Sport fliers who build control-line and free-flight models of about a metre's span need a small two-stroke glow engine. It runs at one speed for a whole flight, so it needs no speed control in the air. The user sets the mixture by hand with the engine running, and must be able to stop it by shutting off the fuel. It is started by flicking the propeller or with an electric starter, and turns anticlockwise seen from the front. Fuel is methanol with 5% nitromethane and 20% castor oil. The propeller's slipstream is the only cooling.

The maker is a medium-sized engine works with casting, forging, machining, grinding, moulding, press and sheet-metal shops. Outside suppliers do heat treatment, plating, painting, sintering, springs, seals, bearings and standard fasteners.

| Item | Target or limit |
|---|---|
| Volume | 20,000 a year |
| Shaft power | at least 200 W, below 14,000 rpm |
| Mass, with plug and mixture control, without propeller | at most 210 g |
| Length × height × width, over everything | at most 90 × 85 × 85 mm |
| Mounting | two hardwood beams 30 mm apart; shaft's centre line level with their top faces; four M3 or 4-40 bolts, 12.7 mm apart lengthwise and 35.6 mm across |
| Propeller | 9 × 4 in, 1/4 in hole, hub up to 10 mm thick; 1/4-28 UNF shaft thread |
| Axial loads on the shaft | 10 N propeller pull; 100 N push from a starter |
| Plug | long-reach glow plug, 1/4-32 UNEF, 5/16 in hexagon |
| Fuel tube | 3/32 in bore, silicone |
| Grip of the mixture control | at least 20 mm behind the propeller's rear face |

---

**How large an engine, between beams 30 mm apart**

I start from power. A simple engine of this kind should reach a mean effective pressure of about 3.2 bar at 13,400 rpm, or 223 turns a second. At that figure 2.5 cc gives 179 W, which is too little. A 5 cc engine, scaled by volume from the mass I end up with, would weigh about 280 g. I choose 3.28 cc, which gives 3.2 bar × 3.28 cc × 223/s = 234 W. That is an estimate until an engine is on the bench.

The beams settle the proportions. A 14.5 mm bore would need a 19.8 mm stroke, and the larger throw would take the crankcase barrel to nearly 33 mm. With 16.3 mm bore and 15.7 mm stroke the barrel is 28.6 mm, 0.7 mm clear of each beam. The rod is 31.5 mm between centres, twice the stroke. At bottom centre that leaves 1.5 mm between piston skirt and counterweight, so it cannot be 2 mm shorter.

I assume a peak pressure of 30 bar. On 209 mm² of piston that is 626 N, the load for everything from head screws to crankpin.

**Letting mixture in through the shaft**

A third port worked by the piston would be simplest, but it opens and shuts symmetrically about top centre. A rotary disc behind the crank allows free timing and moves the needle far from the propeller. With its housing it adds some 12 mm to an 81 mm engine, which breaks the 90 mm limit. I use the shaft itself: a 6.35 mm passage with a window in the journal. The window's flat spans 52° each side and the 6.6 mm throat 44°, so the inlet is open for about 192°. Its middle lies 47° before top centre, so it shuts nearly 50° after it.

The intake leans 20° forward. Upright over the same port, its stub would run into the cylinder tower.

The window needs a close bore round it, so ball races would come on top of a plain bearing. A 10 mm race such as the 6800 is 19 mm outside, too, and would thicken a 17 mm nose. I keep one phosphor bronze bush, 29.3 mm long, with 0.05 mm of play. The peak load averages 2.2 MPa over it, and more at the rear because the crankpin is overhung. Oil in the fuel feeds it.

The shaft is 16MnCr5, case hardened and ground. The crankpin is 4.72 mm thick. With the rod's centre 2.2 mm from the pin's collar, bending is 626 × 2.2 / 10.3 = 134 MPa. If the rod floats back against the backplate, the lever grows to about 2.85 mm and the stress to about 170 MPa.

**Sealing a small bore without rings**

A ring would spring into the exhaust port, which is 12.9 mm wide in the bore with no bar across it. A plain aluminium piston in a steel cylinder would grow about 0.016 mm more than its bore over 100 °C. I want 0.004 mm of play at the top, so the piston is cast iron, lapped to its own steel cylinder. The bore widens by 0.01 mm towards its foot. Each pair stays together for life.

Loop scavenging needs several angled passages. One transfer passage opposite the exhaust, with a baffle on the crown, needs a single trough that a die slide can leave upwards. The ports are 4 and 3 mm high and open for 135° and 116°. The piston is 16.5 mm long, so its skirt still covers the exhaust port at top centre.

**Six head screws, of which two reach the case**

I would like six long screws. The two on the transfer side would leave only about 0.15 mm of metal beside the trough. The two on the exhaust side would have 2.4 mm of depth above the duct. So two 4-40 screws, fore and aft, go 6 mm into the crankcase, and four short ones hold the head to the cylinder. At peak pressure each long screw carries 313 N on 3.9 mm², or 80 MPa besides its preload.

**Clamping the propeller**

At 7 N·m the nut pulls with 7 / (0.2 × 0.00635) = 5.5 kN. The shaft's shoulder outside the drive square has only 26.5 mm², so it presses at 208 MPa. Die-cast aluminium yields near 160. A hard steel spacer, 1.2 mm thick, goes between shoulder and driver. If the load spreads at 45° through it, the driver sees about 82 MPa. The spacer also meets the bush's front end when a starter pushes. Propeller pull is taken at the other end, by a collar on the crank web. End play is 0.4 mm.

**A needle that fingers can reach**

A brass spraybar crosses the throat. Waisted from 4 to 3.6 mm, it leaves 11.7 mm² for air instead of 9.5. A tapered needle on a 0.5 mm thread meters the fuel and shuts on its seat. A leaf spring on the knurled thimble holds the setting. A close-wound coil carries the knob out to 53 mm from the centre line, and fingers can bend it back from the propeller.

**Making 20,000 a year**

Crankcase, head, backplate and driver are A380 pressure die castings, with draft and with machining only on seats, bores and threads. Milling the case from bar would mean cutting the curved trough and ducts in every piece. The rod is forged 6061-T6; at 626 N its 10.7 mm² shank sees 58 MPa. Shaft, cylinder, piston, bush and wrist pin are turned, as are the spraybar, thimble and knob. Washer, spacer, metal gasket and leaf are stamped, and the card gaskets are cut on steel-rule dies. I buy the plug and its washer, the screws, the lock washers and the propeller nut.

**Assembly**

The bush is pressed in, then its port is drilled down the throat and its bore reamed, so the two line up. The shaft enters from the rear, and the rod comes down the tower onto the crankpin. At top centre the wrist pin, with its brass pads, joins piston and rod just above the deck. Base gasket, matching cylinder, head gasket, head and six screws follow, then the backplate, whose face keeps the rod on its pin. Spacer, driver, washer and nut go on the front. The spraybar is set with its mark towards the intake's mouth. The needle stands on its seat while the thimble is soldered to it, 1.6 mm clear of the nut. The plug goes in last.

**Check against the brief**

- Volume: the processes suit 20,000 a year; not costed.
- Power: 234 W estimated; to be tested.
- Mass: met, 184 g against 210 g.
- Size: met, 81 × 74 × 75 mm with the needle four turns open, within 90 × 85 × 85 mm.
- Mounting: met, with seats on the centre line and 3.2 mm holes at 12.7 × 35.6 mm. The exhaust stack overhangs one lug, so the bolts come up through the beams.
- Propeller: met. With a 10 mm hub, washer and nut, 0.5 mm of shaft is left.
- Axial loads: met. A 100 N push gives about 3 MPa on the bush's end. Only the press fit stops it from driving the bush backwards, but over a seat 12 mm across and 28 mm long that takes just 0.1 MPa of friction. At a coefficient of 0.1 its 0.04 mm interference gives about 4 MPa, less an eighth when 100 °C hotter. The 10 N pull presses the bush's flange against the case.
- Plug: met. About six turns engage, and the pocket admits a 5/16 in socket.
- Fuel tube: met, with a 3.4 mm barb.
- Mixture grip: met, 22.4 mm against 20 mm, with the shaft pushed fully back.
- Stopping and direction: met. Screwed right in, the needle closes the fuel bore, and the window is timed for anticlockwise running.
- Cooling by the slipstream: to be tested.
- Starting by hand and by starter, on the brief's fuel: to be tested.

Some weak spots stay open. Pistons and cylinders are not interchangeable. Only two screws hold the cylinder down, over a fibre gasket that may settle; the preload left must be shown to exceed 313 N a screw, or the gasket be metal. Cylinder and head can be fitted backwards; a reversed head meets the baffle 1.5 mm before top centre, so the engine must be turned over by hand first. That doesn't show a reversed cylinder: one long screw must move out of line, from case to head, so that both fit only one way. The needle's setting depends on a plain leaf, whose 5.5 N has yet to prove itself against vibration. The window is the shaft's weakest section in torsion, and needs a running test, once its fatigue strength at 2.2 N·m a firing, with bending, has been worked out. The counterweight balances only about a third of the reciprocating mass, so some shake reaches the beams; lugs and bolts must be checked for it.

design.py (build123d, millimetres) builds the pieces and their assembly, and ends with product, the parts list, where each made piece names the folder of its shop programs. Its other words: bodies: what moves as one, the first standing still; joins: how the copies of a body hold; joints: a tree, each at 0 in the pose drawn; holds_by: the pair that keeps a setting, or hand, or load; stops: copies that meet at the end of a range; loops: pins that close a linkage; order: each copy with the way it comes from, and how far; show: about six seconds of the product at work; stands: false if it is held, hung or bolted down; mounted: what a wall, door or bench holds; comes_out: pulls right out; yearly: how many are made in a year; spec: the ratings, loads, sizes and flows of such a product. Part 1 of 2:

FILE: design.py
"""3.2 cc two-stroke glow engine, at top centre. The shaft lies along X, the cylinder along Z, the exhaust faces -Y.

It is fed by a plain venturi with a needle valve, for control-line and free flight, and has no throttle or exhaust flap.
Tank, fuel tube, propeller and mounting bolts belong to the model.
"""
import math

from build123d import *


INCH = 25.4
DRAFT = 1.5
STOCK = 0.5  # on cast and forged faces that are machined

# Threads: diameter, pitch
PROP_THREAD = (INCH / 4, INCH / 28)  # 1/4-28 UNF, for model propellers
PLUG_THREAD = (INCH / 4, INCH / 32)  # 1/4-32 UNEF, for a long-reach glow plug, whose six turns all engage
NEEDLE_THREAD = (4, 0.5)
UNC_4 = (0.112 * INCH, INCH / 40)
UNC_3 = (0.099 * INCH, INCH / 48)
TAP_DRILL_4, TAP_DRILL_3 = 2.25, 2
CLEAR_4, CLEAR_3 = 3.1, 2.8

# Working sizes: 3.28 cc, compressed 9 to 1
BORE, THROW, ROD_CENTRES = 16.3, 7.85, 31.5
MAIN_BORE, BIG_END_BORE, PIN_BORE = 3 / 8 * INCH, 3 / 16 * INCH, 5 / 32 * INCH
JOURNAL_D, CRANKPIN_D, WRIST_PIN_D = MAIN_BORE - 0.05, BIG_END_BORE - 0.04, PIN_BORE - 0.03
PISTON_D, BORE_TAPER = BORE - 0.004, 0.01  # a lapped pair: the bore is tightest at the top, and wider by the taper at its foot
EXHAUST_PORT_H, TRANSFER_PORT_H = 4, 3  # open for 135 and 116 degrees
EXHAUST_PORT_Y, TRANSFER_PORT_Y = -5, 6.2  # where each port's cut ends
WINDOW_LEAD = 47  # the middle of the inlet's 192 degrees, before top centre
GASKET_T, HEAD_GASKET_T = 0.5, 0.3

# Crankcase, from where the shaft's and the cylinder's axes cross
CASE_D, CASE_REAR, CASE_FRONT = 28.6, -12.4, 11.5
BOSS_SQUARE, BOSS_R, REAR_BOSS_END, FRONT_BOSS_END = 26.4, 2.5, -3.3, 4.1
LUG_T, LUG_REAR = 3.5, -10.3
LUG_SPAN, LUG_SEAT = 43, 15  # for beams 30 apart
MOUNT_D, MOUNT_PITCH = 3.2, (12.7, 35.6)  # for 4-40 or M3 bolts
NOSE_ROOT_D, NOSE_D, NOSE_END, NOSE_EDGE, NOSE_BLEND = 17.3, 16.8, 37, 0.8, 2
GUSSET = (10.2, -5), (10.2, -14.5), (30, -7.4), (30, -5)  # x, z
TOWER_D, COLLAR_D, COLLAR_Z, DECK = 22, 29.2, (27.5, 30.5), 37
POST_D, POST_Z = 5.4, 25.8
STACK_Y, STACK_Z, STACK, STACK_WALL, BRIDGE_W = -21, 31.7, (27.6, 8.7), 1.15, 5.5
DUCT_END_Y, DUCT_END = -3, (15, 5.2)
GALLERY_D, GALLERY_H, GALLERY_Y = 16, 5, -4.5  # joins both ducts behind the bridge
PIVOT_TAPPED, PIVOT_DRILLED, PIVOT_SINK = 4.5, 6, 3.2  # 3-48 hole for an exhaust flap's screw
INTAKE_X, INTAKE_TILT, INTAKE_D, INTAKE_TOP = 14.1, 20, 12.2, 17.5
THROAT_D, MOUTH_D, MOUTH_ANGLE = 6.6, 8.6, 60  # the venturi, 11.7 mm2 clear beside the spraybar
SPRAYBAR_HOLE, SPRAYBAR_SINK, SPRAYBAR_AT, SPRAYBAR_BOSS, SPRAYBAR_SPAN = 4.1, 4.5, 13.3, 5.8, 13.4
HORN = (-5, 8), (-5, 25), (-13.5, 25), (-8, 8)  # across and along the intake
HORN_T, GUSSET_T = 5, 2.6
SPOTFACE_D, SPOTFACE_AHEAD = 16, 1.2
CHAMBER_D, CHAMBER_END, BUSH_SEAT_D, SKIRT_SEAT_D, SEAT_FLOOR = 24.8, 9, 12, 18.25, 7.5
TROUGH_Y, TROUGH_Z, TROUGH_D, TROUGH_WALL = 6.3, 12, 10.8, 1.7  # transfer passage
BACK_SCREW_PITCH, HEAD_SCREW_R = 21.4, 12.4
BACK_TAPPED, BACK_DRILLED, DECK_TAPPED, DECK_DRILLED = 5.7, 6.6, 7, 8

# Main bush
BUSH_D, BUSH_FLANGE_D, BUSH_FLANGE_T, BUSH_END = BUSH_SEAT_D + 0.04, 14.5, 1, NOSE_END + 0.3
BUSH_START, BUSH_LEAD, BUSH_MOUTH = CHAMBER_END - BUSH_FLANGE_T, (0.2, 0.6), 0.4
BUSH_KNURL = (9.8, 12.4)  # keeps the port in line when the hot nose loosens its grip

# Crankshaft. Its counterweight balances the crankpin, the big end and a third of what goes up and down
SHAFT_END, TIP_CHAMFER, END_PLAY = 63, 0.7, 0.4
THREAD_START, SEAT_END, JOURNAL_END = 46.5, 44.5, BUSH_END + END_PLAY
WEB_D, WEB_REAR, WEB_FRONT, THRUST_D = 24.2, 2.2, BUSH_START - 0.2, 12.6
CRANKPIN_END, PIN_COLLAR_D = -2.3, 5.7
ARM_R, ARM_REAR, ARM_RELIEF_W = 3.5, 3.6, 6  # the web is thinned round the crankpin's collar
SCALLOP_D, SCALLOP_ANGLE = 18, 5  # the web is cut away over the crankpin, down to this angle on each side
RELIEF_R, RELIEF_D = 0.5, 9.1
PASSAGE_D, PASSAGE_END = 6.35, 19.5
INLET_X, WINDOW, WINDOW_FLAT = 15.8, (6.4, 5), 2.9
DRIVE_SQUARE, DRIVE_R, DRIVE_PLAY = 6.7, 1, 0.1

# Crank spacer, sunk in the driver: it spreads the nut's load from the shaft's shoulder, and takes a starter's push
SPACER_D, SPACER_T, SPACER_POCKET_D, SPACER_SUNK = 13, 1.2, 13.4, 1

# Rod, piston, wrist pin and its pads
BIG_END_D, SMALL_END_D, EYE_W, SHANK_W, SHANK_T, FORGE_DRAFT, OIL_D = 7.9, 7, 4.2, 4.2, 2.8, 5, 1
PISTON_H, PIN_DROP, CROWN_T, SKIRT_BORE, SKIRT_DEPTH = 16.5, 6.5, 1.3, 14.7, 7
POCKET_D, POCKET_R, PIN_BOSS_X, PIN_BOSS_R = 14.6, 2.6, 7, 3.1
BAFFLE_Y, BAFFLE_T, BAFFLE_H = 5.1, 1.2, 2.8
WRIST_PIN_L, WRIST_PIN_HOLE = 13.7, 2.5
PAD_D, PAD_T, PAD_ROUND, PAD_SHANK_D, PAD_SHANK_L, PAD_LEAD = 3.7, 0.9, 0.5, WRIST_PIN_HOLE + 0.02, 2.5, 0.2

# Cylinder, from its foot
CYLINDER_H, FOOT_T, FOOT_D, FIN_D, FIN_TAPER_H = 12.5, 1.8, 29.6, 30.6, 8.5
FIN_PITCH, GROOVE_W, GROOVES, TOP_GROOVE_W = 2.3, 1.6, 4, 0.9
FIN_ROOT_D, TOP_GROOVE_D = 19.5, 29.4  # the top groove is shallow, so that its fins hold the short screws
SKIRT_D, SKIRT_L, SKIRT_CHAMFER = SKIRT_SEAT_D - 0.05, 24, 0.3
BORE_LEAD_L, BORE_LEAD_ANGLE = 1, 15  # leads the piston in
BASE_GASKET_HOLE, HEAD_GASKET_HOLE, HEAD_GASKET_D = SKIRT_D + 0.2, BORE + 0.1, 30.2

# Head, from its underside
HEAD_D, HEAD_H, HEAD_BASE, HEAD_ROUND = 30.6, 6.9, 2.9, 4.5
HEAD_GAPS, HEAD_PITCH, HEAD_GAP_W, HEAD_DRAFT = 7, 3.8, 2.1, 2.5
SCREW_POCKET_D, LOBE, LOBE_R, LOBE_SLOPE = 5.5, (10, 3.3), 3, 75
PLUG_POCKET_W, PLUG_SEAT_D, PLUG_SINK, PLUG_MOUTH_D = 13, 10, 0.3, 6.6  # room for a 5/16 socket, and a spot-faced seat
SPIGOT_D, SPIGOT_L, DOME_D, DOME_ROOF, SLOT_W, SLOT_ROOF = BORE - 0.1, 3.2, 10, -2.1, 2.2, -0.7
LAND_D, LAND_H = 18.6, 0.04  # sinks into the gasket round the bore

# Backplate
FLANGE_T = 2.2
BACK_SPIGOT_D, BACK_SPIGOT_L, BACK_CHAMFER, RECESS_D, BACK_FLOOR = CHAMBER_D - 0.1, 9.7, 0.4, 20.8, 2

# Propeller driver, washer and nut
HUB_D, HUB_L, DRIVER_D, RIM_AT, DRIVER_L, FLARE_R = 17.2, 2.2, 22.2, 5.2, 7.4, 3.6
RIBS, RIB_H, RIB_W, RIB_SPAN, FIRST_RIB = 8, 0.7, 1.8, (6, 10.6), 35
WASHER_D, WASHER_HOLE, WASHER_T = 19, 6.5, 2.5
NUT_FLATS, NUT_T = 7 / 16 * INCH, 5 / 32 * INCH

# Needle valve, along the spraybar from the intake's axis. It stands two turns open
NIPPLE_END, NIPPLE_D, BARB_D, BARB_L, BARB_TIP_D = -14, 3, 3.4, 2, 2.6  # for 3/32 in silicone fuel tube
BAR_END, BAR_CHAMFER, BAR_THREAD, WAIST_D, WAIST_L, WAIST_RAMP = 17.5, 0.4, 6.5, 3.6, 5.6, 0.6
BAR_FLATS, BAR_HEAD_T, BAR_NUT_T, BAR_WASHER = 6, 2, 3, (7.6, 4.1, 0.9)
MARK_D, MARK_DEPTH = 1, 0.2  # on the hexagon, opposite the jet: it is set to face the intake's mouth
FEED_D, VALVE_SEAT, NEEDLE_BORE, JET_D = 1.4, -0.9, 2, 1
NEEDLE_D, NEEDLE_L, NEEDLE_TIP_D, NEEDLE_TAPER, NEEDLE_TURNS = NEEDLE_BORE - 0.05, 30, 1.05, 4, 2
THIMBLE_D, THIMBLE_L, THIMBLE_LEAD, THIMBLE_TAPPED, THIMBLE_DRILLED = 7.6, 11, 1.3, 6.8, 7.6
LEAF_T, LEAF_W, LEAF_RING_D, LEAF_FOOT, LEAF_R, LEAF_BEND = 0.4, 4, 8, 4.1, 1.6, 100
LEAF_FREE = 5  # degrees that the leaf is bent further than it sits: 5.5 N on the thimble
EXTENSION_D, EXTENSION_WIRE, EXTENSION_L = 6, 1, 25  # a close-wound coil, which the fingers bend back from the propeller
STEM_D, STEM_L, KNOB_T, KNOB_CHAMFER = EXTENSION_D - 2 * EXTENSION_WIRE - 0.05, 3, 3, 0.3

# Screws and lock washers
FILLISTER_HEAD, PAN_HEAD = (4.6, 2.7), (4.9, 1.8)
LONG_SCREW_L, SHORT_SCREW_L, BACK_SCREW_L = 7 / 8 * INCH, 5 / 16 * INCH, 5 / 16 * INCH
LOCK_WASHER_D, LOCK_WASHER_HOLE, LOCK_WASHER_T = 4.95, 2.7, 0.63

# Glow plug and its washer
PLUG_FLATS, PLUG_HEX_H, PLUG_REACH = 5 / 16 * INCH, 2.6, 5.5
PLUG_CRIMP, PLUG_POST, PLUG_CAVITY = (5.2, 3.3), (2, 6), (2.8, 2.5)  # diameter, height
PLUG_WASHER_D, PLUG_WASHER_HOLE, PLUG_WASHER_T = 8.6, 6.4, 0.8

# Places that follow
AXIS_Z = CASE_D / 2
FOOT = DECK + GASKET_T
HEAD_Z = FOOT + CYLINDER_H + HEAD_GASKET_T
PIN_Z = THROW + ROD_CENTRES
PORT_Z = ROD_CENTRES - THROW + PIN_DROP - FOOT
GROOVE_ZS = [FOOT_T + k * FIN_PITCH for k in range(GROOVES + 1)]
CORNERS = (1, 1), (-1, 1), (-1, -1), (1, -1)
BACK_SCREWS = [(y * BACK_SCREW_PITCH / 2, z * BACK_SCREW_PITCH / 2) for y, z in CORNERS]
LONG_SCREWS, SHORT_SCREWS = (
    [(HEAD_SCREW_R * math.cos(math.radians(a)), HEAD_SCREW_R * math.sin(math.radians(a))) for a in angles]
    for angles in ((0, 180), (60, 120, 240, 300)))
HEAD_SCREWS = LONG_SCREWS + SHORT_SCREWS
MOUNT_HOLES = [(x * MOUNT_PITCH[0] / 2, y * MOUNT_PITCH[1] / 2) for x, y in CORNERS]
INTAKE = Plane(origin=(INTAKE_X, 0, 0)).rotated((0, INTAKE_TILT, 0))
INTAKE_SIDE = Plane(INTAKE.origin, x_dir=INTAKE.x_dir, z_dir=(0, -1, 0))
SPRAY = Plane(INTAKE.offset(SPRAYBAR_AT).origin, x_dir=-INTAKE.z_dir, z_dir=(0, 1, 0))  # x points downstream
UP, DOWN = (Align.CENTER, Align.CENTER, Align.MIN), (Align.CENTER, Align.CENTER, Align.MAX)


def lean(depth, angle=DRAFT):
    return depth * math.tan(math.radians(angle))


def drilled(d, depth):
    """A blind hole from z = 0 down, with the drill's 118 degree point."""
    with BuildPart(mode=Mode.PRIVATE) as hole:
        with BuildSketch(Plane.XZ):
            Polygon((0, 0), (0, -depth - lean(d / 2, 31)), (d / 2, -depth), (d / 2, 0), align=None)
        revolve(axis=Axis.Z)
    return hole.part


def tapped(d, depth, drill_d, drill_depth):
    with BuildPart(mode=Mode.PRIVATE) as hole:
        Cylinder(d / 2, depth, align=DOWN)
        add(drilled(drill_d, drill_depth))
    return hole.part


def cast_block(outline, half_width, edge_r):
    """An outline on the crankcase's parting plane, drawn out to both sides with draft, its edges rounded."""
    with BuildPart(mode=Mode.PRIVATE) as block:
        extrude(outline, half_width, both=True, taper=DRAFT)
        fillet([e for e in block.edges() if abs(e.center().Y) > 0.1], edge_r)
    return block.part


def trough(wall=0.0):
    """The transfer passage, or with a wall the bulge round it."""
    r, high = TROUGH_D / 2 + wall, DECK + STOCK - TROUGH_Z
    with BuildPart(mode=Mode.PRIVATE) as passage:
        with BuildSketch(Plane.XZ.offset(-TROUGH_Y)) as half:
            Polygon((0, TROUGH_Z - r), (r - lean(r), TROUGH_Z - r), (r + lean(high), DECK + STOCK), (0, DECK + STOCK), align=None)
            fillet(half.vertices().group_by(Axis.Y)[0].sort_by(Axis.X)[-1], r - 1)
        revolve(axis=Axis((0, TROUGH_Y, 0), (0, 0, 1)))
    return passage.part


def exhaust_ducts():
    with BuildPart(mode=Mode.PRIVATE) as ducts:
        for y, size in ((STACK_Y, [s - 2 * STACK_WALL for s in STACK]), (DUCT_END_Y, DUCT_END)):
            with BuildSketch(Plane.XZ.offset(-y)), Locations((0, STACK_Z)):
                SlotOverall(*size)
        loft()
        with BuildSketch(Plane.XZ.offset(-STACK_Y)), Locations((0, STACK_Z)):
            Rectangle(BRIDGE_W, STACK[1])
        extrude(amount=STACK_Y, taper=-DRAFT, mode=Mode.SUBTRACT)
        fillet(ducts.edges().filter_by(lambda e: e.length > -STACK_Y / 2 and abs(e.center().X) < BRIDGE_W - 2), 0.5)
    return ducts.part


def nose():
    """The main bearing's housing with the intake stub and the bosses for the spraybar."""
    with BuildPart(mode=Mode.PRIVATE) as housing:
        with BuildSketch() as half:
            Polygon((0, 0), (NOSE_END, 0), (NOSE_END, NOSE_D / 2), (0, NOSE_ROOT_D / 2), align=None)
            fillet(half.vertices().group_by(Axis.X)[-1].sort_by(Axis.Y)[-1], NOSE_EDGE)
        revolve(axis=Axis.X)
        with BuildSketch(INTAKE_SIDE):
            Polygon((0, 1), (-INTAKE_D / 2, 1), (-INTAKE_D / 2, INTAKE_TOP + STOCK), (0, INTAKE_TOP + 2 * STOCK), align=None)
        revolve(axis=Axis(INTAKE.origin, INTAKE.z_dir))
        fillet(housing.edges(Select.NEW), 0.8)
        with BuildSketch(INTAKE_SIDE), Locations((0, SPRAYBAR_AT)):
            r = SPRAYBAR_BOSS / 2 + lean(SPRAYBAR_SPAN / 2)
            Circle(r)
            Rectangle(2 * r, INTAKE_TOP + STOCK + 0.2 - SPRAYBAR_AT, align=(Align.CENTER, Align.MIN))
        extrude(amount=SPRAYBAR_SPAN / 2, both=True, taper=DRAFT)
    return housing.part


def case_body():
    """The outside of the crankcase as it is cast, with stock on rear face, deck, lug seats and intake."""
    far = 20
    with BuildPart(mode=Mode.PRIVATE) as body:
        # Barrel with four corner bosses at each end, and the mounting lugs
        Cylinder(CASE_D / 2, 2.5 * far, rotation=(0, 90, 0))
        for x0, x1 in ((-far, REAR_BOSS_END), (FRONT_BOSS_END, far)):
            with BuildSketch(Plane.XZ, mode=Mode.PRIVATE) as outline, Locations(((x0 + x1) / 2, 0)):
                Rectangle(x1 - x0, BOSS_SQUARE + 2 * lean(BOSS_SQUARE / 2))
            add(cast_block(outline.sketch, BOSS_SQUARE / 2, BOSS_R))
            fillet(body.edges(Select.NEW), 1.2)
        grow = lean(LUG_SPAN / 2)
        with BuildSketch(Plane.XZ, mode=Mode.PRIVATE) as outline, Locations((LUG_REAR - grow, -STOCK - grow)):
            Rectangle(far - LUG_REAR, LUG_T + STOCK + 2 * grow, align=Align.MIN)
        add(cast_block(outline.sketch, LUG_SPAN / 2, 1))
        fillet(body.edges(Select.NEW), 0.6)
        with BuildSketch(Plane.XZ), Locations((CASE_FRONT, 0)):
            Rectangle(4 * far, 4 * far, align=(Align.MAX, Align.CENTER))
        extrude(amount=LUG_SPAN, both=True, taper=DRAFT, mode=Mode.INTERSECT)
        fillet([e for e in body.edges().filter_by(Plane.XZ, reverse=True) if e.bounding_box().min.X > CASE_FRONT - 1], 0.8)
        split(bisect_by=Plane.YZ.offset(CASE_REAR - STOCK))

        # Cylinder tower with its collar, the posts for the long screws and the transfer bulge
        with BuildSketch(Plane.XZ) as half:
            Polygon((0, 0), (TOWER_D / 2 - 0.2, 0), (TOWER_D / 2, COLLAR_Z[0]), (COLLAR_D / 2, COLLAR_Z[1]),
                    (COLLAR_D / 2, DECK + STOCK), (0, DECK + STOCK), align=None)
            fillet(half.vertices().group_by(Axis.Y)[2], 2)
        revolve(axis=Axis.Z)
        fillet(body.edges(Select.NEW), 0.9)
        add(trough(TROUGH_WALL))
        fillet(body.edges(Select.NEW).filter_by(Plane.XY, reverse=True), 0.8)
        with BuildPart(mode=Mode.PRIVATE) as post:
            Cylinder(POST_D / 2, DECK + STOCK - POST_Z, align=UP)
            fillet(post.edges().sort_by(Axis.Z)[0], POST_D / 2 - 0.3)
        with Locations([(x, y, POST_Z) for x, y in LONG_SCREWS]):
            add(post.part)
        fillet(body.edges(Select.NEW).filter_by(Plane.XY, reverse=True), 0.5)

        # Exhaust stack
        with BuildSketch(Plane.XZ.offset(-STACK_Y)), Locations((0, STACK_Z)):
            SlotOverall(*STACK)
        extrude(amount=STACK_Y, taper=-DRAFT)
        fillet(body.edges(Select.NEW), 0.5)
        fillet(body.faces().filter_by(Plane.XZ).filter_by_position(Axis.Z, STACK_Z - 1, STACK_Z + 1).sort_by(Axis.Y)[0].edges(), 0.3)

        # Nose, the horn behind the intake and the gusset underneath
        add(nose())
        with BuildSketch(INTAKE_SIDE, mode=Mode.PRIVATE) as outline:
            Polygon(*HORN, align=None)
        add(cast_block(outline.sketch, HORN_T / 2, 0.7))
        with BuildSketch(Plane.XZ, mode=Mode.PRIVATE) as outline:
            Polygon(*GUSSET, align=None)
        add(cast_block(outline.sketch, GUSSET_T / 2, 0.7))
        fillet(body.edges(Select.NEW), 0.6)

        # The nose blends into the front wall
        with BuildSketch():
            with BuildLine():
                root = (CASE_FRONT - 0.4, NOSE_D / 2 - 0.1)
                foot, toe = (root[0], root[1] + NOSE_BLEND), (root[0] + NOSE_BLEND, root[1])
                Polyline(toe, root, foot)
                RadiusArc(foot, toe, -1.5 * NOSE_BLEND)
            make_face()
        revolve(axis=Axis.X)
    return body.part


def make_crankcase():
    rear = Plane(origin=(CASE_REAR, 0, 0), x_dir=(0, 1, 0), z_dir=(-1, 0, 0))
    with BuildPart() as case:
        add(case_body())
        add([trough(), exhaust_ducts()], mode=Mode.SUBTRACT)

        # Rear face, crank chamber, bush seat
        with Locations(rear):
            Cylinder(0.7 * CASE_D, 2 * STOCK, align=UP, mode=Mode.SUBTRACT)
            Hole(CHAMBER_D / 2, CHAMBER_END - CASE_REAR)
            Hole(BUSH_SEAT_D / 2)
            with Locations(BACK_SCREWS):
                add(tapped(UNC_3[0], BACK_TAPPED, TAP_DRILL_3, BACK_DRILLED), mode=Mode.SUBTRACT)

        # Deck, cylinder seat, exhaust gallery
        split(bisect_by=Plane.XY.offset(DECK), keep=Keep.BOTTOM)
        with Locations((0, 0, SEAT_FLOOR)):
            Cylinder(SKIRT_SEAT_D / 2, DECK, align=UP, mode=Mode.SUBTRACT)
        with Locations((0, GALLERY_Y, STACK_Z)):
            Cylinder(GALLERY_D / 2, GALLERY_H, mode=Mode.SUBTRACT)
        with Locations([(x, y, DECK) for x, y in LONG_SCREWS]):
            add(tapped(UNC_4[0], DECK_TAPPED, TAP_DRILL_4, DECK_DRILLED), mode=Mode.SUBTRACT)

        # Lug seats on the shaft's centre line, mounting holes
        with GridLocations(0, 2 * LUG_SEAT + 10, 1, 2):
            Box(CASE_D, 10, 2, align=DOWN, mode=Mode.SUBTRACT)
        with Locations(MOUNT_HOLES):
            Cylinder(MOUNT_D / 2, 3 * LUG_T, mode=Mode.SUBTRACT)

        # Venturi, spraybar hole, flap pivot
        with Locations(INTAKE.offset(INTAKE_TOP)):
            with Locations((SPOTFACE_AHEAD, 0)):
                Cylinder(SPOTFACE_D / 2, INTAKE_TOP, align=UP, mode=Mode.SUBTRACT)
            CounterSinkHole(THROAT_D / 2, MOUTH_D / 2, INTAKE_TOP, MOUTH_ANGLE)
        for turn in (0, 180):
            with Locations(INTAKE_SIDE.location * Rot(0, turn, 0) * Pos(0, SPRAYBAR_AT, SPRAYBAR_SPAN / 2)):
                CounterSinkHole(SPRAYBAR_HOLE / 2, SPRAYBAR_SINK / 2, SPRAYBAR_SPAN / 2, 90)
        with Locations(Plane.XZ.offset(-STACK_Y).location * Pos(0, STACK_Z)):
            CounterSinkHole(UNC_3[0] / 2, PIVOT_SINK / 2, PIVOT_TAPPED, 90)
            add(drilled(TAP_DRILL_3, PIVOT_DRILLED), mode=Mode.SUBTRACT)
    return case.part

def make_bush():
    """As it is finished in the crankcase: its port continues the throat."""
    with BuildPart() as bush:
        with BuildSketch():
            Polygon((BUSH_START, MAIN_BORE / 2 + BUSH_MOUTH), (BUSH_START + BUSH_MOUTH, MAIN_BORE / 2), (BUSH_END, MAIN_BORE / 2),
                    (BUSH_END, BUSH_D / 2 - BUSH_LEAD[0]), (BUSH_END - BUSH_LEAD[1], BUSH_D / 2), (CHAMBER_END, BUSH_D / 2),
                    (CHAMBER_END, BUSH_FLANGE_D / 2), (BUSH_START, BUSH_FLANGE_D / 2), align=None)
        revolve(axis=Axis.X)
        with Locations(INTAKE):
            Cylinder(THROAT_D / 2, BUSH_D, align=UP, mode=Mode.SUBTRACT)
    return bush.part


def make_crankshaft():
    """With the crankpin up. It turns anticlockwise, seen from the propeller."""
    thread, square = PROP_THREAD[0] / 2, DRIVE_SQUARE - DRIVE_PLAY
    on_pin = Plane.YZ.shift_origin((0, 0, THROW)).offset(WEB_REAR)
    with BuildPart() as shaft:
        with BuildSketch():
            Polygon((WEB_REAR, 0), (SHAFT_END, 0), (SHAFT_END, thread - TIP_CHAMFER), (SHAFT_END - TIP_CHAMFER, thread),
                    (JOURNAL_END, thread), (JOURNAL_END, JOURNAL_D / 2), (BUSH_START + RELIEF_R, JOURNAL_D / 2),
                    (BUSH_START, RELIEF_D / 2 + RELIEF_R), (BUSH_START, THRUST_D / 2), (WEB_FRONT, THRUST_D / 2),
                    (WEB_FRONT, WEB_D / 2), (WEB_REAR, WEB_D / 2), align=None)
            with Locations((BUSH_START + RELIEF_R, RELIEF_D / 2 + RELIEF_R)):
                Circle(RELIEF_R, mode=Mode.SUBTRACT)
        revolve(axis=Axis.X)
        with BuildSketch(Plane.YZ.offset(JOURNAL_END)):
            RectangleRounded(square, square, DRIVE_R)
        extrude(amount=SEAT_END - JOURNAL_END)

        # Arm and crankpin; what is left opposite them is the counterweight
        with BuildSketch(on_pin):
            with BuildLine(mode=Mode.PRIVATE):
                over_pin = CenterArc((0, 0), ARM_R + SCALLOP_D / 2, SCALLOP_ANGLE, 180 - 2 * SCALLOP_ANGLE)
            SlotArc(over_pin, SCALLOP_D)
        extrude(amount=WEB_FRONT - WEB_REAR, mode=Mode.SUBTRACT)
        with BuildSketch(on_pin):
            Circle(PIN_COLLAR_D / 2 + ARM_RELIEF_W)
            Circle(PIN_COLLAR_D / 2, mode=Mode.SUBTRACT)
        extrude(amount=ARM_REAR - WEB_REAR, mode=Mode.SUBTRACT)
        with BuildSketch(on_pin):
            Circle(CRANKPIN_D / 2)
        extrude(amount=CRANKPIN_END - WEB_REAR)

        # Gas passage and valve window
        with Locations(Pos(WEB_REAR, 0, 0) * Rot(0, -90, 0)):
            add(drilled(PASSAGE_D, PASSAGE_END - WEB_REAR), mode=Mode.SUBTRACT)
        with Locations(Rot(WINDOW_LEAD, 0, 0) * Pos(INLET_X, 0, WINDOW_FLAT)):
            Box(WINDOW[0], WEB_D, JOURNAL_D, align=UP, mode=Mode.SUBTRACT)
        with BuildSketch(Plane.XY.rotated((WINDOW_LEAD, 0, 0))), Locations((INLET_X, 0)):
            SlotOverall(*WINDOW)
        extrude(amount=JOURNAL_D, mode=Mode.SUBTRACT)
    return shaft.part


def rod_forging():
    """Flat in XY, the big end on the origin, with stock on the faces of both eyes."""
    with BuildPart(mode=Mode.PRIVATE) as forging:
        with BuildSketch():
            Rectangle(ROD_CENTRES, SHANK_W, align=(Align.MIN, Align.CENTER))
        extrude(amount=SHANK_T / 2, both=True, taper=FORGE_DRAFT)
        fillet(forging.edges().filter_by(Axis.X).filter_by(lambda e: abs(e.center().Z) > 0.1), 1)
        for x, d in ((0, BIG_END_D), (ROD_CENTRES, SMALL_END_D)):
            with BuildSketch(), Locations((x, 0)):
                Circle(d / 2)
            extrude(amount=EYE_W / 2 + STOCK, both=True, taper=FORGE_DRAFT)
            fillet(forging.edges(Select.NEW).filter_by(lambda e: e.bounding_box().size.Y < SHANK_W and e.bounding_box().max.Z < SHANK_T), 0.6)
    return forging.part


def make_rod():
    with BuildPart() as rod:
        add(rod_forging())
        Box(3 * ROD_CENTRES, ROD_CENTRES, EYE_W, mode=Mode.INTERSECT)
        Hole(BIG_END_BORE / 2)
        with Locations((ROD_CENTRES, 0)):
            Hole(PIN_BORE / 2)
        with Locations(Rot(0, -90, 0), Pos(ROD_CENTRES, 0, 0) * Rot(0, 90, 0)):
            Cylinder(OIL_D / 2, BIG_END_D, align=UP, mode=Mode.SUBTRACT)
    return rod.part


def piston_pocket(inset=0.0):
    """The outline of the hollow above the skirt, or a line so far inside it."""
    with BuildSketch(mode=Mode.PRIVATE) as pocket:
        Circle(POCKET_D / 2 - inset)
        with GridLocations(2 * PIN_BOSS_X, 0, 2, 1):
            Circle(PIN_BOSS_R + inset, mode=Mode.SUBTRACT)
        fillet(pocket.vertices().filter_by(lambda v: abs(v.Y) > 1), POCKET_R - inset)
    return pocket.sketch


def make_piston():
    """From the skirt's end up: a thin shell with two pin bosses that reach the crown. The baffle stands on the transfer side."""
    with BuildPart() as piston:
        Cylinder(PISTON_D / 2, PISTON_H + BAFFLE_H, align=UP)
        with BuildSketch(Plane.XY.offset(PISTON_H)):
            Circle(BORE)
            with Locations((0, BAFFLE_Y)):
                Rectangle(2 * BORE, BAFFLE_T, mode=Mode.SUBTRACT)
        extrude(amount=BAFFLE_H, mode=Mode.SUBTRACT)
        Cylinder(SKIRT_BORE / 2, SKIRT_DEPTH, align=UP, mode=Mode.SUBTRACT)
        extrude(piston_pocket(), PISTON_H - CROWN_T, mode=Mode.SUBTRACT)
        with Locations(Pos(0, 0, PISTON_H - PIN_DROP) * Rot(0, 90, 0)):
            Hole(PIN_BORE / 2)
    return piston.part


def make_wrist_pin():
    with BuildPart() as pin:
        Cylinder(WRIST_PIN_D / 2, WRIST_PIN_L)
        Hole(WRIST_PIN_HOLE / 2)
    return pin.part


def make_pin_pad():
    with BuildPart() as button:
        Cylinder(PAD_D / 2, PAD_T, align=UP)
        fillet(button.edges().sort_by(Axis.Z)[-1], PAD_ROUND)
        Cylinder(PAD_SHANK_D / 2, PAD_SHANK_L, align=DOWN)
        chamfer(button.edges().sort_by(Axis.Z)[0], PAD_LEAD)
    return button.part


def make_cylinder():
    foot = (BORE + BORE_TAPER) / 2
    with BuildPart() as cylinder:
        with BuildSketch(Plane.XZ):
            Polygon((foot, BORE_LEAD_L - SKIRT_L), (foot + lean(BORE_LEAD_L, BORE_LEAD_ANGLE), -SKIRT_L),
                    (SKIRT_D / 2 - SKIRT_CHAMFER, -SKIRT_L), (SKIRT_D / 2, SKIRT_CHAMFER - SKIRT_L),
                    (SKIRT_D / 2, 0), (FOOT_D / 2, 0), (FIN_D / 2, FIN_TAPER_H), (FIN_D / 2, CYLINDER_H), (BORE / 2, CYLINDER_H), align=None)
            with Locations([(FIN_ROOT_D / 2, z) for z in GROOVE_ZS[:-1]]):
                Rectangle(FIN_D, GROOVE_W, align=Align.MIN, mode=Mode.SUBTRACT)
            with Locations((TOP_GROOVE_D / 2, GROOVE_ZS[-1])):
                Rectangle(FIN_D, TOP_GROOVE_W, align=Align.MIN, mode=Mode.SUBTRACT)
        revolve(axis=Axis.Z)

        # The ports' floors are level with the crown at bottom centre
        for y, high in ((EXHAUST_PORT_Y, EXHAUST_PORT_H), (TRANSFER_PORT_Y, TRANSFER_PORT_H)):
            with Locations((0, y + math.copysign(BORE / 2, y), PORT_Z)):
                Box(FIN_D, BORE, high, align=UP, mode=Mode.SUBTRACT)
        with Locations(Plane.XY.offset(CYLINDER_H)):
            with Locations(LONG_SCREWS):
                Hole(CLEAR_4 / 2)
            with Locations(SHORT_SCREWS):
                Hole(UNC_4[0] / 2, CYLINDER_H - GROOVE_ZS[-3])
                Hole(TAP_DRILL_4 / 2, CYLINDER_H - GROOVE_ZS[-4])
    return cylinder.part


def hollow(outline, depth, draft):
    """A cast hollow that opens away from its outline, with a rounded floor."""
    with BuildPart(mode=Mode.PRIVATE) as steel:
        extrude(outline, depth, taper=-draft)
        fillet(steel.edges().group_by(Axis((0, 0, 0), outline.faces()[0].normal_at()))[0], 0.5)
    return steel.part


def head_body():
    """The head's top side as it is cast: fins along the airstream, pockets for the plug and the screws."""
    deep = HEAD_H - HEAD_BASE
    with BuildPart(mode=Mode.PRIVATE) as head:
        Cone(HEAD_D / 2, HEAD_D / 2 - lean(HEAD_H), HEAD_H, align=UP)
        fillet(head.edges().sort_by(Axis.Z)[-1], HEAD_ROUND)
        with BuildSketch(Plane.XY.offset(HEAD_BASE), mode=Mode.PRIVATE) as gaps, GridLocations(0, HEAD_PITCH, 1, HEAD_GAPS):
            Rectangle(2 * HEAD_D, HEAD_GAP_W)
        with BuildSketch(Plane.XY.offset(HEAD_BASE), mode=Mode.PRIVATE) as pockets:
            Rectangle(PLUG_POCKET_W, 4 * HEAD_PITCH)
            with Locations(LONG_SCREWS):
                Rectangle(SCREW_POCKET_D + 1, 2 * HEAD_PITCH)
            for x, y in SHORT_SCREWS:
                SlotCenterPoint((1.2 * x, 1.2 * y), (x, y), SCREW_POCKET_D)
        for outline in (gaps, pockets):
            add(hollow(outline.sketch, deep, HEAD_DRAFT), mode=Mode.SUBTRACT)

        # The outermost fins are rounded lobes
        for side in (1, -1):
            with BuildSketch(Plane.XZ.offset(side * (HEAD_GAPS // 2) * HEAD_PITCH)) as waste, Locations((0, HEAD_BASE)):
                Rectangle(HEAD_D, deep, align=(Align.CENTER, Align.MIN))
                Trapezoid(*LOBE, LOBE_SLOPE, align=(Align.CENTER, Align.MIN), mode=Mode.SUBTRACT)
                fillet(waste.vertices().group_by(Axis.Y)[1], LOBE_R)
            extrude(amount=side * HEAD_D, mode=Mode.SUBTRACT)
    return head.part


def combustion_chamber():
    """The hollow in the head's spigot: a cone under the plug and a slot for the baffle."""
    with BuildPart(mode=Mode.PRIVATE) as chamber:
        with BuildSketch(-Plane.XY.offset(DOME_ROOF), mode=Mode.PRIVATE) as dome:
            Circle(DOME_D / 2)
        with BuildSketch(-Plane.XY.offset(SLOT_ROOF), mode=Mode.PRIVATE) as slot, Locations((0, -BAFFLE_Y)):
            Rectangle(HEAD_D, SLOT_W)
        add([hollow(dome.sketch, SPIGOT_L, 30), hollow(slot.sketch, SPIGOT_L + STOCK, 6)])
    return chamber.part


def make_head():
    with BuildPart() as head:
        add(head_body())
        Cylinder(LAND_D / 2, LAND_H, align=DOWN)
        Cylinder(SPIGOT_D / 2, SPIGOT_L, align=DOWN)
        add(combustion_chamber(), mode=Mode.SUBTRACT)
        with Locations((0, 0, HEAD_BASE - PLUG_SINK)):
            Cylinder(PLUG_SEAT_D / 2, HEAD_H, align=UP, mode=Mode.SUBTRACT)
            CounterSinkHole(PLUG_THREAD[0] / 2, PLUG_MOUTH_D / 2, counter_sink_angle=90)
        with Locations(HEAD_SCREWS):
            Hole(CLEAR_4 / 2)
    return head.part


def back_outline():
    """The crankcase's rear face, which backplate and gasket follow."""
    with BuildSketch(mode=Mode.PRIVATE) as outline:
        Circle(CASE_D / 2)
        RectangleRounded(BOSS_SQUARE, BOSS_SQUARE + lean(BOSS_R), BOSS_R)
        fillet(outline.vertices().filter_by(lambda v: abs(math.hypot(v.X, v.Y) - CASE_D / 2) < 0.01 and abs(v.Y) > 1), 1.2)
    return outline.sketch


def back_flange():
    with BuildPart(mode=Mode.PRIVATE) as flange:
        extrude(back_outline(), FLANGE_T, dir=(0, 0, -1))
        fillet(flange.edges().group_by(Axis.Z)[0], 0.4)
    return flange.part


def backplate_recess():
    with BuildPart(mode=Mode.PRIVATE) as recess, Locations((0, 0, -FLANGE_T)):
        deep = FLANGE_T + BACK_SPIGOT_L - BACK_FLOOR
        Cone(RECESS_D / 2, RECESS_D / 2 - lean(deep, 3), deep, align=UP)
        fillet(recess.edges().sort_by(Axis.Z)[-1], 1.5)
    return recess.part


def make_backplate():
    """The gasket's face lies at z = 0, the spigot above it."""
    with BuildPart() as plate:
        add(back_flange())
        Cylinder(BACK_SPIGOT_D / 2, BACK_SPIGOT_L, align=UP)
        chamfer(plate.edges().sort_by(Axis.Z)[-1], BACK_CHAMFER)
        add(backplate_recess(), mode=Mode.SUBTRACT)
        with Locations(BACK_SCREWS):
            Hole(CLEAR_3 / 2)
    return plate.part


def make_backplate_gasket():
    with BuildPart() as gasket:
        with BuildSketch():
            add(back_outline())
            Circle(CHAMBER_D / 2, mode=Mode.SUBTRACT)
            with Locations(BACK_SCREWS):
                Circle(CLEAR_4 / 2, mode=Mode.SUBTRACT)
        extrude(amount=GASKET_T)
    return gasket.part


def ring(outer_d, inner_d, thick, screws=()):
    with BuildPart(mode=Mode.PRIVATE) as flat:
        with BuildSketch():
            Circle(outer_d / 2)
            Circle(inner_d / 2, mode=Mode.SUBTRACT)
            if screws:
                with Locations(screws):
                    Circle(CLEAR_4 / 2, mode=Mode.SUBTRACT)
        extrude(amount=thick)
    return flat.part


def make_base_gasket():
    return ring(FOOT_D, BASE_GASKET_HOLE, GASKET_T, LONG_SCREWS)


def make_head_gasket():
    return ring(HEAD_GASKET_D, HEAD_GASKET_HOLE, HEAD_GASKET_T, HEAD_SCREWS)


def make_crank_spacer():
    with BuildPart() as spacer:
        with BuildSketch():
            Circle(SPACER_D / 2)
            RectangleRounded(DRIVE_SQUARE, DRIVE_SQUARE, DRIVE_R, mode=Mode.SUBTRACT)
        extrude(amount=SPACER_T)
    return spacer.part


def make_prop_washer():
    return ring(WASHER_D, WASHER_HOLE, WASHER_T)


def driver_body():
    """The driver as it is cast, without its hole; the ribs bite into the propeller."""
    with BuildPart(mode=Mode.PRIVATE) as driver:
        with BuildSketch(Plane.XZ) as half:
            with BuildLine():
                hub, rim = (HUB_D / 2 + lean(HUB_L), HUB_L), (DRIVER_D / 2, RIM_AT)
                Polyline(rim, (DRIVER_D / 2 - lean(DRIVER_L - RIM_AT, 3), DRIVER_L), (0, DRIVER_L), (0, 0), (HUB_D / 2, 0), hub)
                RadiusArc(hub, rim, FLARE_R)
            make_face()
            fillet([half.vertices().group_by(Axis.Y)[k].sort_by(Axis.X)[-1] for k in (0, -1)], 0.3)
        revolve(axis=Axis.Z)
        with BuildSketch(Plane.XY.offset(DRIVER_L)), PolarLocations(sum(RIB_SPAN) / 2, RIBS, FIRST_RIB):
            SlotOverall(RIB_SPAN[1] - RIB_SPAN[0], RIB_W)
        extrude(amount=RIB_H, taper=30)
        Cone(SPACER_POCKET_D / 2 + lean(SPACER_SUNK, 10), SPACER_POCKET_D / 2, SPACER_SUNK, align=UP, mode=Mode.SUBTRACT)
    return driver.part


def make_prop_driver():
    with BuildPart() as driver:
        add(driver_body())
        with BuildSketch():
            RectangleRounded(DRIVE_SQUARE, DRIVE_SQUARE, DRIVE_R)
        extrude(amount=DRIVER_L, mode=Mode.SUBTRACT)
    return driver.part


def spraybar_outline():
    """(diameter, z) of the turned lengths on each side of the hexagon, from the nipple's end."""
    d, face = NEEDLE_THREAD[0], -SPRAYBAR_SPAN / 2
    nipple = [(BARB_TIP_D, NIPPLE_END), (BARB_D, NIPPLE_END + BARB_L), (NIPPLE_D, NIPPLE_END + BARB_L), (NIPPLE_D, face - BAR_HEAD_T)]
    waist = [(d, -WAIST_L / 2 - WAIST_RAMP), (WAIST_D, -WAIST_L / 2), (WAIST_D, WAIST_L / 2), (d, WAIST_L / 2 + WAIST_RAMP)]
    return nipple, [(d, face), *waist, (d, BAR_END - BAR_CHAMFER), (d - 2 * BAR_CHAMFER, BAR_END)]


def make_spraybar():
    """The hexagon lies flat on the intake's boss, and holds the jet downstream while the nut is tightened."""
    nipple, shank = spraybar_outline()
    with BuildPart() as bar:
        with BuildSketch(Plane.XZ):
            Polygon((0, BAR_END), (0, NIPPLE_END), *[(d / 2, z) for d, z in nipple + shank], align=None)
        revolve(axis=Axis.Z)
        with BuildSketch(Plane.XY.offset(-SPRAYBAR_SPAN / 2)):
            RegularPolygon(BAR_FLATS / 2, 6, major_radius=False, rotation=30)
        extrude(amount=-BAR_HEAD_T)
        Hole(FEED_D / 2)
        with Locations((0, 0, BAR_END)):
            add(drilled(NEEDLE_BORE, BAR_END - VALVE_SEAT - lean((NEEDLE_BORE - FEED_D) / 2, 31)), mode=Mode.SUBTRACT)
        Cylinder(JET_D / 2, WAIST_D, rotation=(0, 90, 0), align=UP, mode=Mode.SUBTRACT)
        with Locations(Pos(-BAR_FLATS / 2, 0, -(SPRAYBAR_SPAN + BAR_HEAD_T) / 2) * Rot(0, -90, 0)):
            add(drilled(MARK_D, MARK_DEPTH), mode=Mode.SUBTRACT)
    return bar.part


def make_spraybar_nut():
    return make_nut(NEEDLE_THREAD[0], BAR_FLATS, BAR_NUT_T)


def along_taper(d):
    """How far from its tip the needle is d thick."""
    return (d - NEEDLE_TIP_D) / 2 / lean(1, NEEDLE_TAPER)


def make_needle():
    with BuildPart() as needle:
        with BuildSketch(Plane.XZ):
            Polygon((0, 0), (NEEDLE_TIP_D / 2, 0), (NEEDLE_D / 2, along_taper(NEEDLE_D)), (NEEDLE_D / 2, NEEDLE_L), (0, NEEDLE_L), align=None)
        revolve(axis=Axis.Z)
    return needle.part


def make_thimble():
    """Knurled outside; its mouth lies at z = 0, with a lead-in that lifts the leaf. Its stem carries the extension."""
    with BuildPart() as thimble:
        Cylinder(THIMBLE_D / 2, THIMBLE_L, align=UP)
        chamfer(thimble.edges().sort_by(Axis.Z)[0], THIMBLE_LEAD)
        Cylinder(STEM_D / 2, THIMBLE_L + STEM_L, align=UP)
        Hole(NEEDLE_BORE / 2)
        with Locations(Rot(180, 0, 0)):
            add(tapped(NEEDLE_THREAD[0], THIMBLE_TAPPED, NEEDLE_THREAD[0] - NEEDLE_THREAD[1], THIMBLE_DRILLED), mode=Mode.SUBTRACT)
    return thimble.part


def make_needle_extension():
    """The coil, drawn as a plain tube."""
    return ring(EXTENSION_D, EXTENSION_D - 2 * EXTENSION_WIRE, EXTENSION_L)


def make_needle_knob():
    """Knurled outside; its stem lies below z = 0."""
    with BuildPart() as knob:
        Cylinder(THIMBLE_D / 2, KNOB_T, align=UP)
        chamfer(knob.edges().sort_by(Axis.Z)[-1], KNOB_CHAMFER)
        Cylinder(STEM_D / 2, STEM_L, align=DOWN)
    return knob.part


def leaf_arm():
    """The leaf's straight length, from its bend to where it bears on the thimble."""
    bend = math.radians(LEAF_BEND)
    return (THIMBLE_D / 2 - LEAF_FOOT - LEAF_R * math.sin(bend)) / math.cos(bend)


def make_needle_spring():
    with BuildPart() as leaf:
        with BuildSketch():
            Circle(LEAF_RING_D / 2)
            Rectangle(LEAF_FOOT, LEAF_W, align=(Align.MIN, Align.CENTER))
            Circle(SPRAYBAR_HOLE / 2, mode=Mode.SUBTRACT)
        extrude(amount=LEAF_T)
        revolve(leaf.faces().sort_by(Axis.X)[-1], Axis((LEAF_FOOT, 0, LEAF_T + LEAF_R), (0, -1, 0)), LEAF_BEND)
        extrude(leaf.faces().filter_by(GeomType.PLANE).sort_by(Axis.Z)[-1], leaf_arm())
    return leaf.part

# Bought parts

def make_screw(d, length, head_d, head_h, cross=False):
    with BuildPart() as screw:
        Cylinder(head_d / 2, head_h, align=UP)
        fillet(screw.edges().sort_by(Axis.Z)[-1], 0.35 * head_h)
        with Locations([Pos(0, 0, head_h) * Rot(0, 0, turn) for turn in ((0, 90) if cross else (0,))]):
            Box(0.6 * head_d if cross else head_d, 0.3 * d, 0.45 * head_h, align=DOWN, mode=Mode.SUBTRACT)
        Cylinder(d / 2, length, align=DOWN)
    return screw.part


def make_lock_washer(outer_d, inner_d, thick):
    with BuildPart() as washer:
        add(ring(outer_d, inner_d, thick))
        Box(outer_d, 0.3, 3 * thick, align=(Align.MIN, Align.CENTER, Align.CENTER), mode=Mode.SUBTRACT)
    return washer.part


def make_nut(d, flats, thick):
    with BuildPart() as nut:
        Cylinder(0.56 * flats, thick, align=UP)
        chamfer(nut.edges().filter_by(GeomType.CIRCLE), 0.05 * flats)
        with BuildSketch():
            RegularPolygon(flats / 2, 6, major_radius=False)
        extrude(amount=thick, mode=Mode.INTERSECT)
        Hole(d / 2)
    return nut.part


def make_glow_plug():
    with BuildPart() as plug:
        with BuildSketch():
            RegularPolygon(PLUG_FLATS / 2, 6, major_radius=False)
        extrude(amount=PLUG_HEX_H)
        for d, high in (PLUG_CRIMP, PLUG_POST):
            Cylinder(d / 2, high, align=UP)
        Cylinder(PLUG_THREAD[0] / 2, PLUG_REACH, align=DOWN)
        with Locations((0, 0, -PLUG_REACH)):
            Cylinder(PLUG_CAVITY[0] / 2, PLUG_CAVITY[1], align=UP, mode=Mode.SUBTRACT)
    return plug.part


def make_plug_washer():
    return ring(PLUG_WASHER_D, PLUG_WASHER_HOLE, PLUG_WASHER_T)


def threads(size, end, male=False, start=0):
    """A thread along a piece's own Z."""
    return [{"male": male, "d": size[0], "pitch": size[1], "from": [0, 0, start], "to": [0, 0, end]}]


def copies(name, count):
    return [f"{name}-{k + 1}" for k in range(count)]


def made(folder, material, finish, **more):
    return {"folder": folder, "material": material, "finish": finish, **more}


def bought_screw(name, size, length):
    return {"bought": name, "material": "steel", "finish": "blackened steel", "threads": threads(size, -length, True)}


ABOVE, AHEAD, BEHIND, NEAR, FAR = [0, 0, 1], [1, 0, 0], [-1, 0, 0], [0, -1, 0], [0, 1, 0]
NEEDLE_TIP = VALVE_SEAT - along_taper(FEED_D) + NEEDLE_TURNS * NEEDLE_THREAD[1]
THIMBLE_AT = NEEDLE_TIP + NEEDLE_L - STEM_L - THIMBLE_L
SHUT, RICH, OFF_THREAD = -360 * NEEDLE_TURNS, 720, 360 * math.ceil((BAR_END - THIMBLE_AT) / NEEDLE_THREAD[1])
MOUTH_POINT, JET_POINT, NIPPLE_POINT = (
    list(SPRAY.from_local_coords(at) + (0, 0, AXIS_Z)) for at in ((-WAIST_D / 2 - JET_D / 2, 0, 0), (WAIST_D, 0, 0), (0, 0, NIPPLE_END + 1)))
CHAMBER_POINT = [WEB_FRONT, 0, AXIS_Z]

if __name__ == "__main__":
    engine = Pos(0, 0, AXIS_Z)
    along = engine * Plane.YZ.location  # a piece's z along the shaft
    back = CASE_REAR - GASKET_T
    driver_x = JOURNAL_END + SPACER_T - SPACER_SUNK
    washer_x = driver_x + DRIVER_L + RIB_H
    seat = HEAD_Z + HEAD_BASE
    spray, boss = engine * SPRAY.location, SPRAYBAR_SPAN / 2
    pin_pad, lock_washer = make_pin_pad(), make_lock_washer(LOCK_WASHER_D, LOCK_WASHER_HOLE, LOCK_WASHER_T)
    long_screw, short_screw = (make_screw(UNC_4[0], length, *FILLISTER_HEAD) for length in (LONG_SCREW_L, SHORT_SCREW_L))
    back_screw = make_screw(UNC_3[0], BACK_SCREW_L, *PAN_HEAD, cross=True)
    assembly = Compound(children=[
        engine * make_crankcase(),  # Crankcase-1
        engine * make_bush(),  # Main bush-1
        engine * make_crankshaft(),  # Crankshaft-1
        along * Pos(0, 0, JOURNAL_END) * make_crank_spacer(),  # Crank spacer-1
        engine * Pos(0, 0, THROW) * Rot(0, -90, 0) * make_rod(),  # Connecting rod-1
        engine * Pos(0, 0, PIN_Z + PIN_DROP - PISTON_H) * make_piston(),  # Piston-1
        along * Pos(0, PIN_Z, 0) * make_wrist_pin(),  # Wrist pin-1
        *[along * Pos(0, PIN_Z, 0) * Rot(turn, 0, 0) * Pos(0, 0, WRIST_PIN_L / 2) * pin_pad for turn in (0, 180)],  # Pin pad
        engine * Pos(0, 0, DECK) * make_base_gasket(),  # Base gasket-1
        engine * Pos(0, 0, FOOT) * make_cylinder(),  # Cylinder-1
        engine * Pos(0, 0, FOOT + CYLINDER_H) * make_head_gasket(),  # Head gasket-1
        engine * Pos(0, 0, HEAD_Z) * make_head(),  # Head-1
        *[engine * Pos(x, y, seat) * long_screw for x, y in LONG_SCREWS],  # Long head screw
        *[engine * Pos(x, y, seat) * short_screw for x, y in SHORT_SCREWS],  # Short head screw
        engine * Pos(0, 0, seat - PLUG_SINK) * make_plug_washer(),  # Plug washer-1
        engine * Pos(0, 0, seat - PLUG_SINK + PLUG_WASHER_T) * make_glow_plug(),  # Glow plug-1
        along * Pos(0, 0, back) * make_backplate_gasket(),  # Backplate gasket-1
        along * Pos(0, 0, back) * make_backplate(),  # Backplate-1
        *[along * Pos(y, z, back - FLANGE_T - LOCK_WASHER_T) * lock_washer for y, z in BACK_SCREWS],  # Lock washer
        *[along * Pos(y, z, back - FLANGE_T - LOCK_WASHER_T) * Rot(180, 0, 0) * back_screw for y, z in BACK_SCREWS],  # Backplate screw
        along * Pos(0, 0, driver_x) * make_prop_driver(),  # Prop driver-1
        along * Pos(0, 0, washer_x) * make_prop_washer(),  # Prop washer-1
        along * Pos(0, 0, washer_x + WASHER_T) * Rot(0, 0, 30) * make_nut(PROP_THREAD[0], NUT_FLATS, NUT_T),  # Prop nut-1
        spray * make_spraybar(),  # Spraybar-1
        spray * Pos(0, 0, boss) * make_needle_spring(),  # Needle spring-1
        spray * Pos(0, 0, boss + LEAF_T) * Rot(0, 0, 90) * make_lock_washer(*BAR_WASHER),  # Spraybar washer-1
        spray * Pos(0, 0, boss + LEAF_T + BAR_WASHER[2]) * make_spraybar_nut(),  # Spraybar nut-1
        spray * Pos(0, 0, NEEDLE_TIP) * make_needle(),  # Needle-1
        spray * Pos(0, 0, THIMBLE_AT) * make_thimble(),  # Thimble-1
        spray * Pos(0, 0, THIMBLE_AT + THIMBLE_L) * make_needle_extension(),  # Needle extension-1
        spray * Pos(0, 0, THIMBLE_AT + THIMBLE_L + EXTENSION_L) * make_needle_knob(),  # Needle knob-1
    ])

product = {
    "name": "Glow engine for model airplanes, 3.2 cc",
    "yearly": 20000,
    "pieces": {
        "Crankcase": made("crankcase", "aluminium A380", "aluminium"),
        "Main bush": made("main_bush", "phosphor bronze", "bronze"),
        "Crankshaft": made("crankshaft", "case-hardening steel 16MnCr5", "blackened steel", threads=[
            {"male": True, "d": PROP_THREAD[0], "pitch": PROP_THREAD[1], "from": [THREAD_START, 0, 0], "to": [SHAFT_END, 0, 0]}]),
        "Crank spacer": made("crank_spacer", "spring steel", "steel"),
        "Connecting rod": made("connecting_rod", "aluminium 6061-T6", "aluminium"),
        "Piston": made("piston", "cast iron", "cast iron"),  # lapped to its own cylinder; the two stay a pair
        "Wrist pin": made("wrist_pin", "bearing steel 100Cr6", "steel"),
        "Pin pad": made("pin_pad", "brass C260", "brass"),
        "Base gasket": made("base_gasket", "card", "#2a2622 card"),  # oil-proof fibre, which the screws squeeze by 15%
        "Cylinder": made("cylinder", "free-cutting steel 11SMnPb30", "blackened steel"),
        "Head gasket": made("head_gasket", "aluminium 1050-H14", "aluminium"),
        "Head": made("head", "aluminium A380", "#1478b4 paint"),
        "Backplate gasket": made("backplate_gasket", "card", "#2a2622 card"),  # oil-proof fibre, which the screws squeeze by 15%
        "Backplate": made("backplate", "aluminium A380", "aluminium"),
        "Prop driver": made("prop_driver", "aluminium A380", "aluminium"),
        "Prop washer": made("prop_washer", "steel DC01", "blackened steel"),
        "Spraybar": made("spraybar", "brass C360", "brass", threads=threads(NEEDLE_THREAD, BAR_END, True, BAR_THREAD)),
        "Needle": made("needle", "stainless steel 304", "stainless steel"),
        "Thimble": made("thimble", "brass C360", "brass", threads=threads(NEEDLE_THREAD, THIMBLE_TAPPED)),
        "Needle extension": made("needle_extension", "stainless steel 304", "stainless steel"),
        "Needle knob": made("needle_knob", "brass C360", "brass"),
        "Needle spring": made("needle_spring", "spring steel", "blackened steel", flexible=True),
        "Spraybar washer": {"bought": "spring lock washer M4, DIN 127 B, 4.1 x 7.6 x 0.9", "material": "spring steel", "finish": "zinc steel"},
        "Spraybar nut": made("spraybar_nut", "brass C260", "brass", threads=threads(NEEDLE_THREAD, BAR_NUT_T)),
        "Long head screw": bought_screw("slotted fillister head screw 4-40 x 7/8, with a thread-locking patch", UNC_4, LONG_SCREW_L),
        "Short head screw": bought_screw("slotted fillister head screw 4-40 x 5/16, with a thread-locking patch", UNC_4, SHORT_SCREW_L),
        "Backplate screw": bought_screw("cross-recessed pan head screw 3-48 x 5/16", UNC_3, BACK_SCREW_L),
        "Lock washer": {"bought": "split lock washer No. 3", "material": "spring steel", "finish": "blackened steel"},
        "Prop nut": {"bought": "hexagon jam nut 1/4-28, 7/16 across flats", "material": "steel", "finish": "blackened steel",
                     "threads": threads(PROP_THREAD, NUT_T)},
        "Glow plug": {"bought": "glow plug 1/4-32, long reach, 1.5 V", "material": "steel", "finish": "steel",
                      "threads": threads(PLUG_THREAD, -PLUG_REACH, True)},
        "Plug washer": {"bought": "copper washer for a 1/4 in glow plug", "material": "copper", "finish": "copper"},
    },
    "bodies": {
        "case": ["Crankcase-1"],
        "crank": ["Crankshaft-1", "Crank spacer-1", "Prop driver-1", "Prop washer-1", "Prop nut-1"],
        "rod": ["Connecting rod-1"],
        "piston": ["Piston-1", "Wrist pin-1", *copies("Pin pad", 2)],  # the pin floats in both piston and rod
        "needle": ["Thimble-1", "Needle-1", "Needle extension-1", "Needle knob-1"],
    },
    "joins": [
        ["Main bush-1", "Crankcase-1", "press"], *[[pad, "Wrist pin-1", "press"] for pad in copies("Pin pad", 2)],  # all three are knurled
        ["Needle-1", "Thimble-1", "solder"], ["Needle extension-1", "Thimble-1", "solder"], ["Needle knob-1", "Needle extension-1", "solder"],
    ],
    "joints": [
        {"name": "shaft", "type": "hinge", "on": "case", "moves": "crank", "at": [INLET_X, 0, AXIS_Z], "axis": AHEAD},
        {"name": "big end", "type": "hinge", "on": "crank", "moves": "rod", "at": [0, 0, AXIS_Z + THROW], "axis": AHEAD},
        {"name": "stroke", "type": "slide", "on": "case", "moves": "piston", "at": [0, 0, AXIS_Z + PIN_Z], "axis": ABOVE, "range": [-2 * THROW, 0]},
        {"name": "needle", "type": "screw", "on": "case", "moves": "needle", "at": NIPPLE_POINT, "axis": FAR, "pitch": NEEDLE_THREAD[1],
         "range": [SHUT, OFF_THREAD], "comes_out": True, "holds_by": ["Needle spring-1", "Thimble-1"]},
    ],
    "stops": [{"joint": "needle", "at": SHUT, "between": ["Needle-1", "Spraybar-1"]}],
    "loops": [{"between": ["rod", "piston"], "at": [0, 0, AXIS_Z + PIN_Z], "axis": AHEAD}],
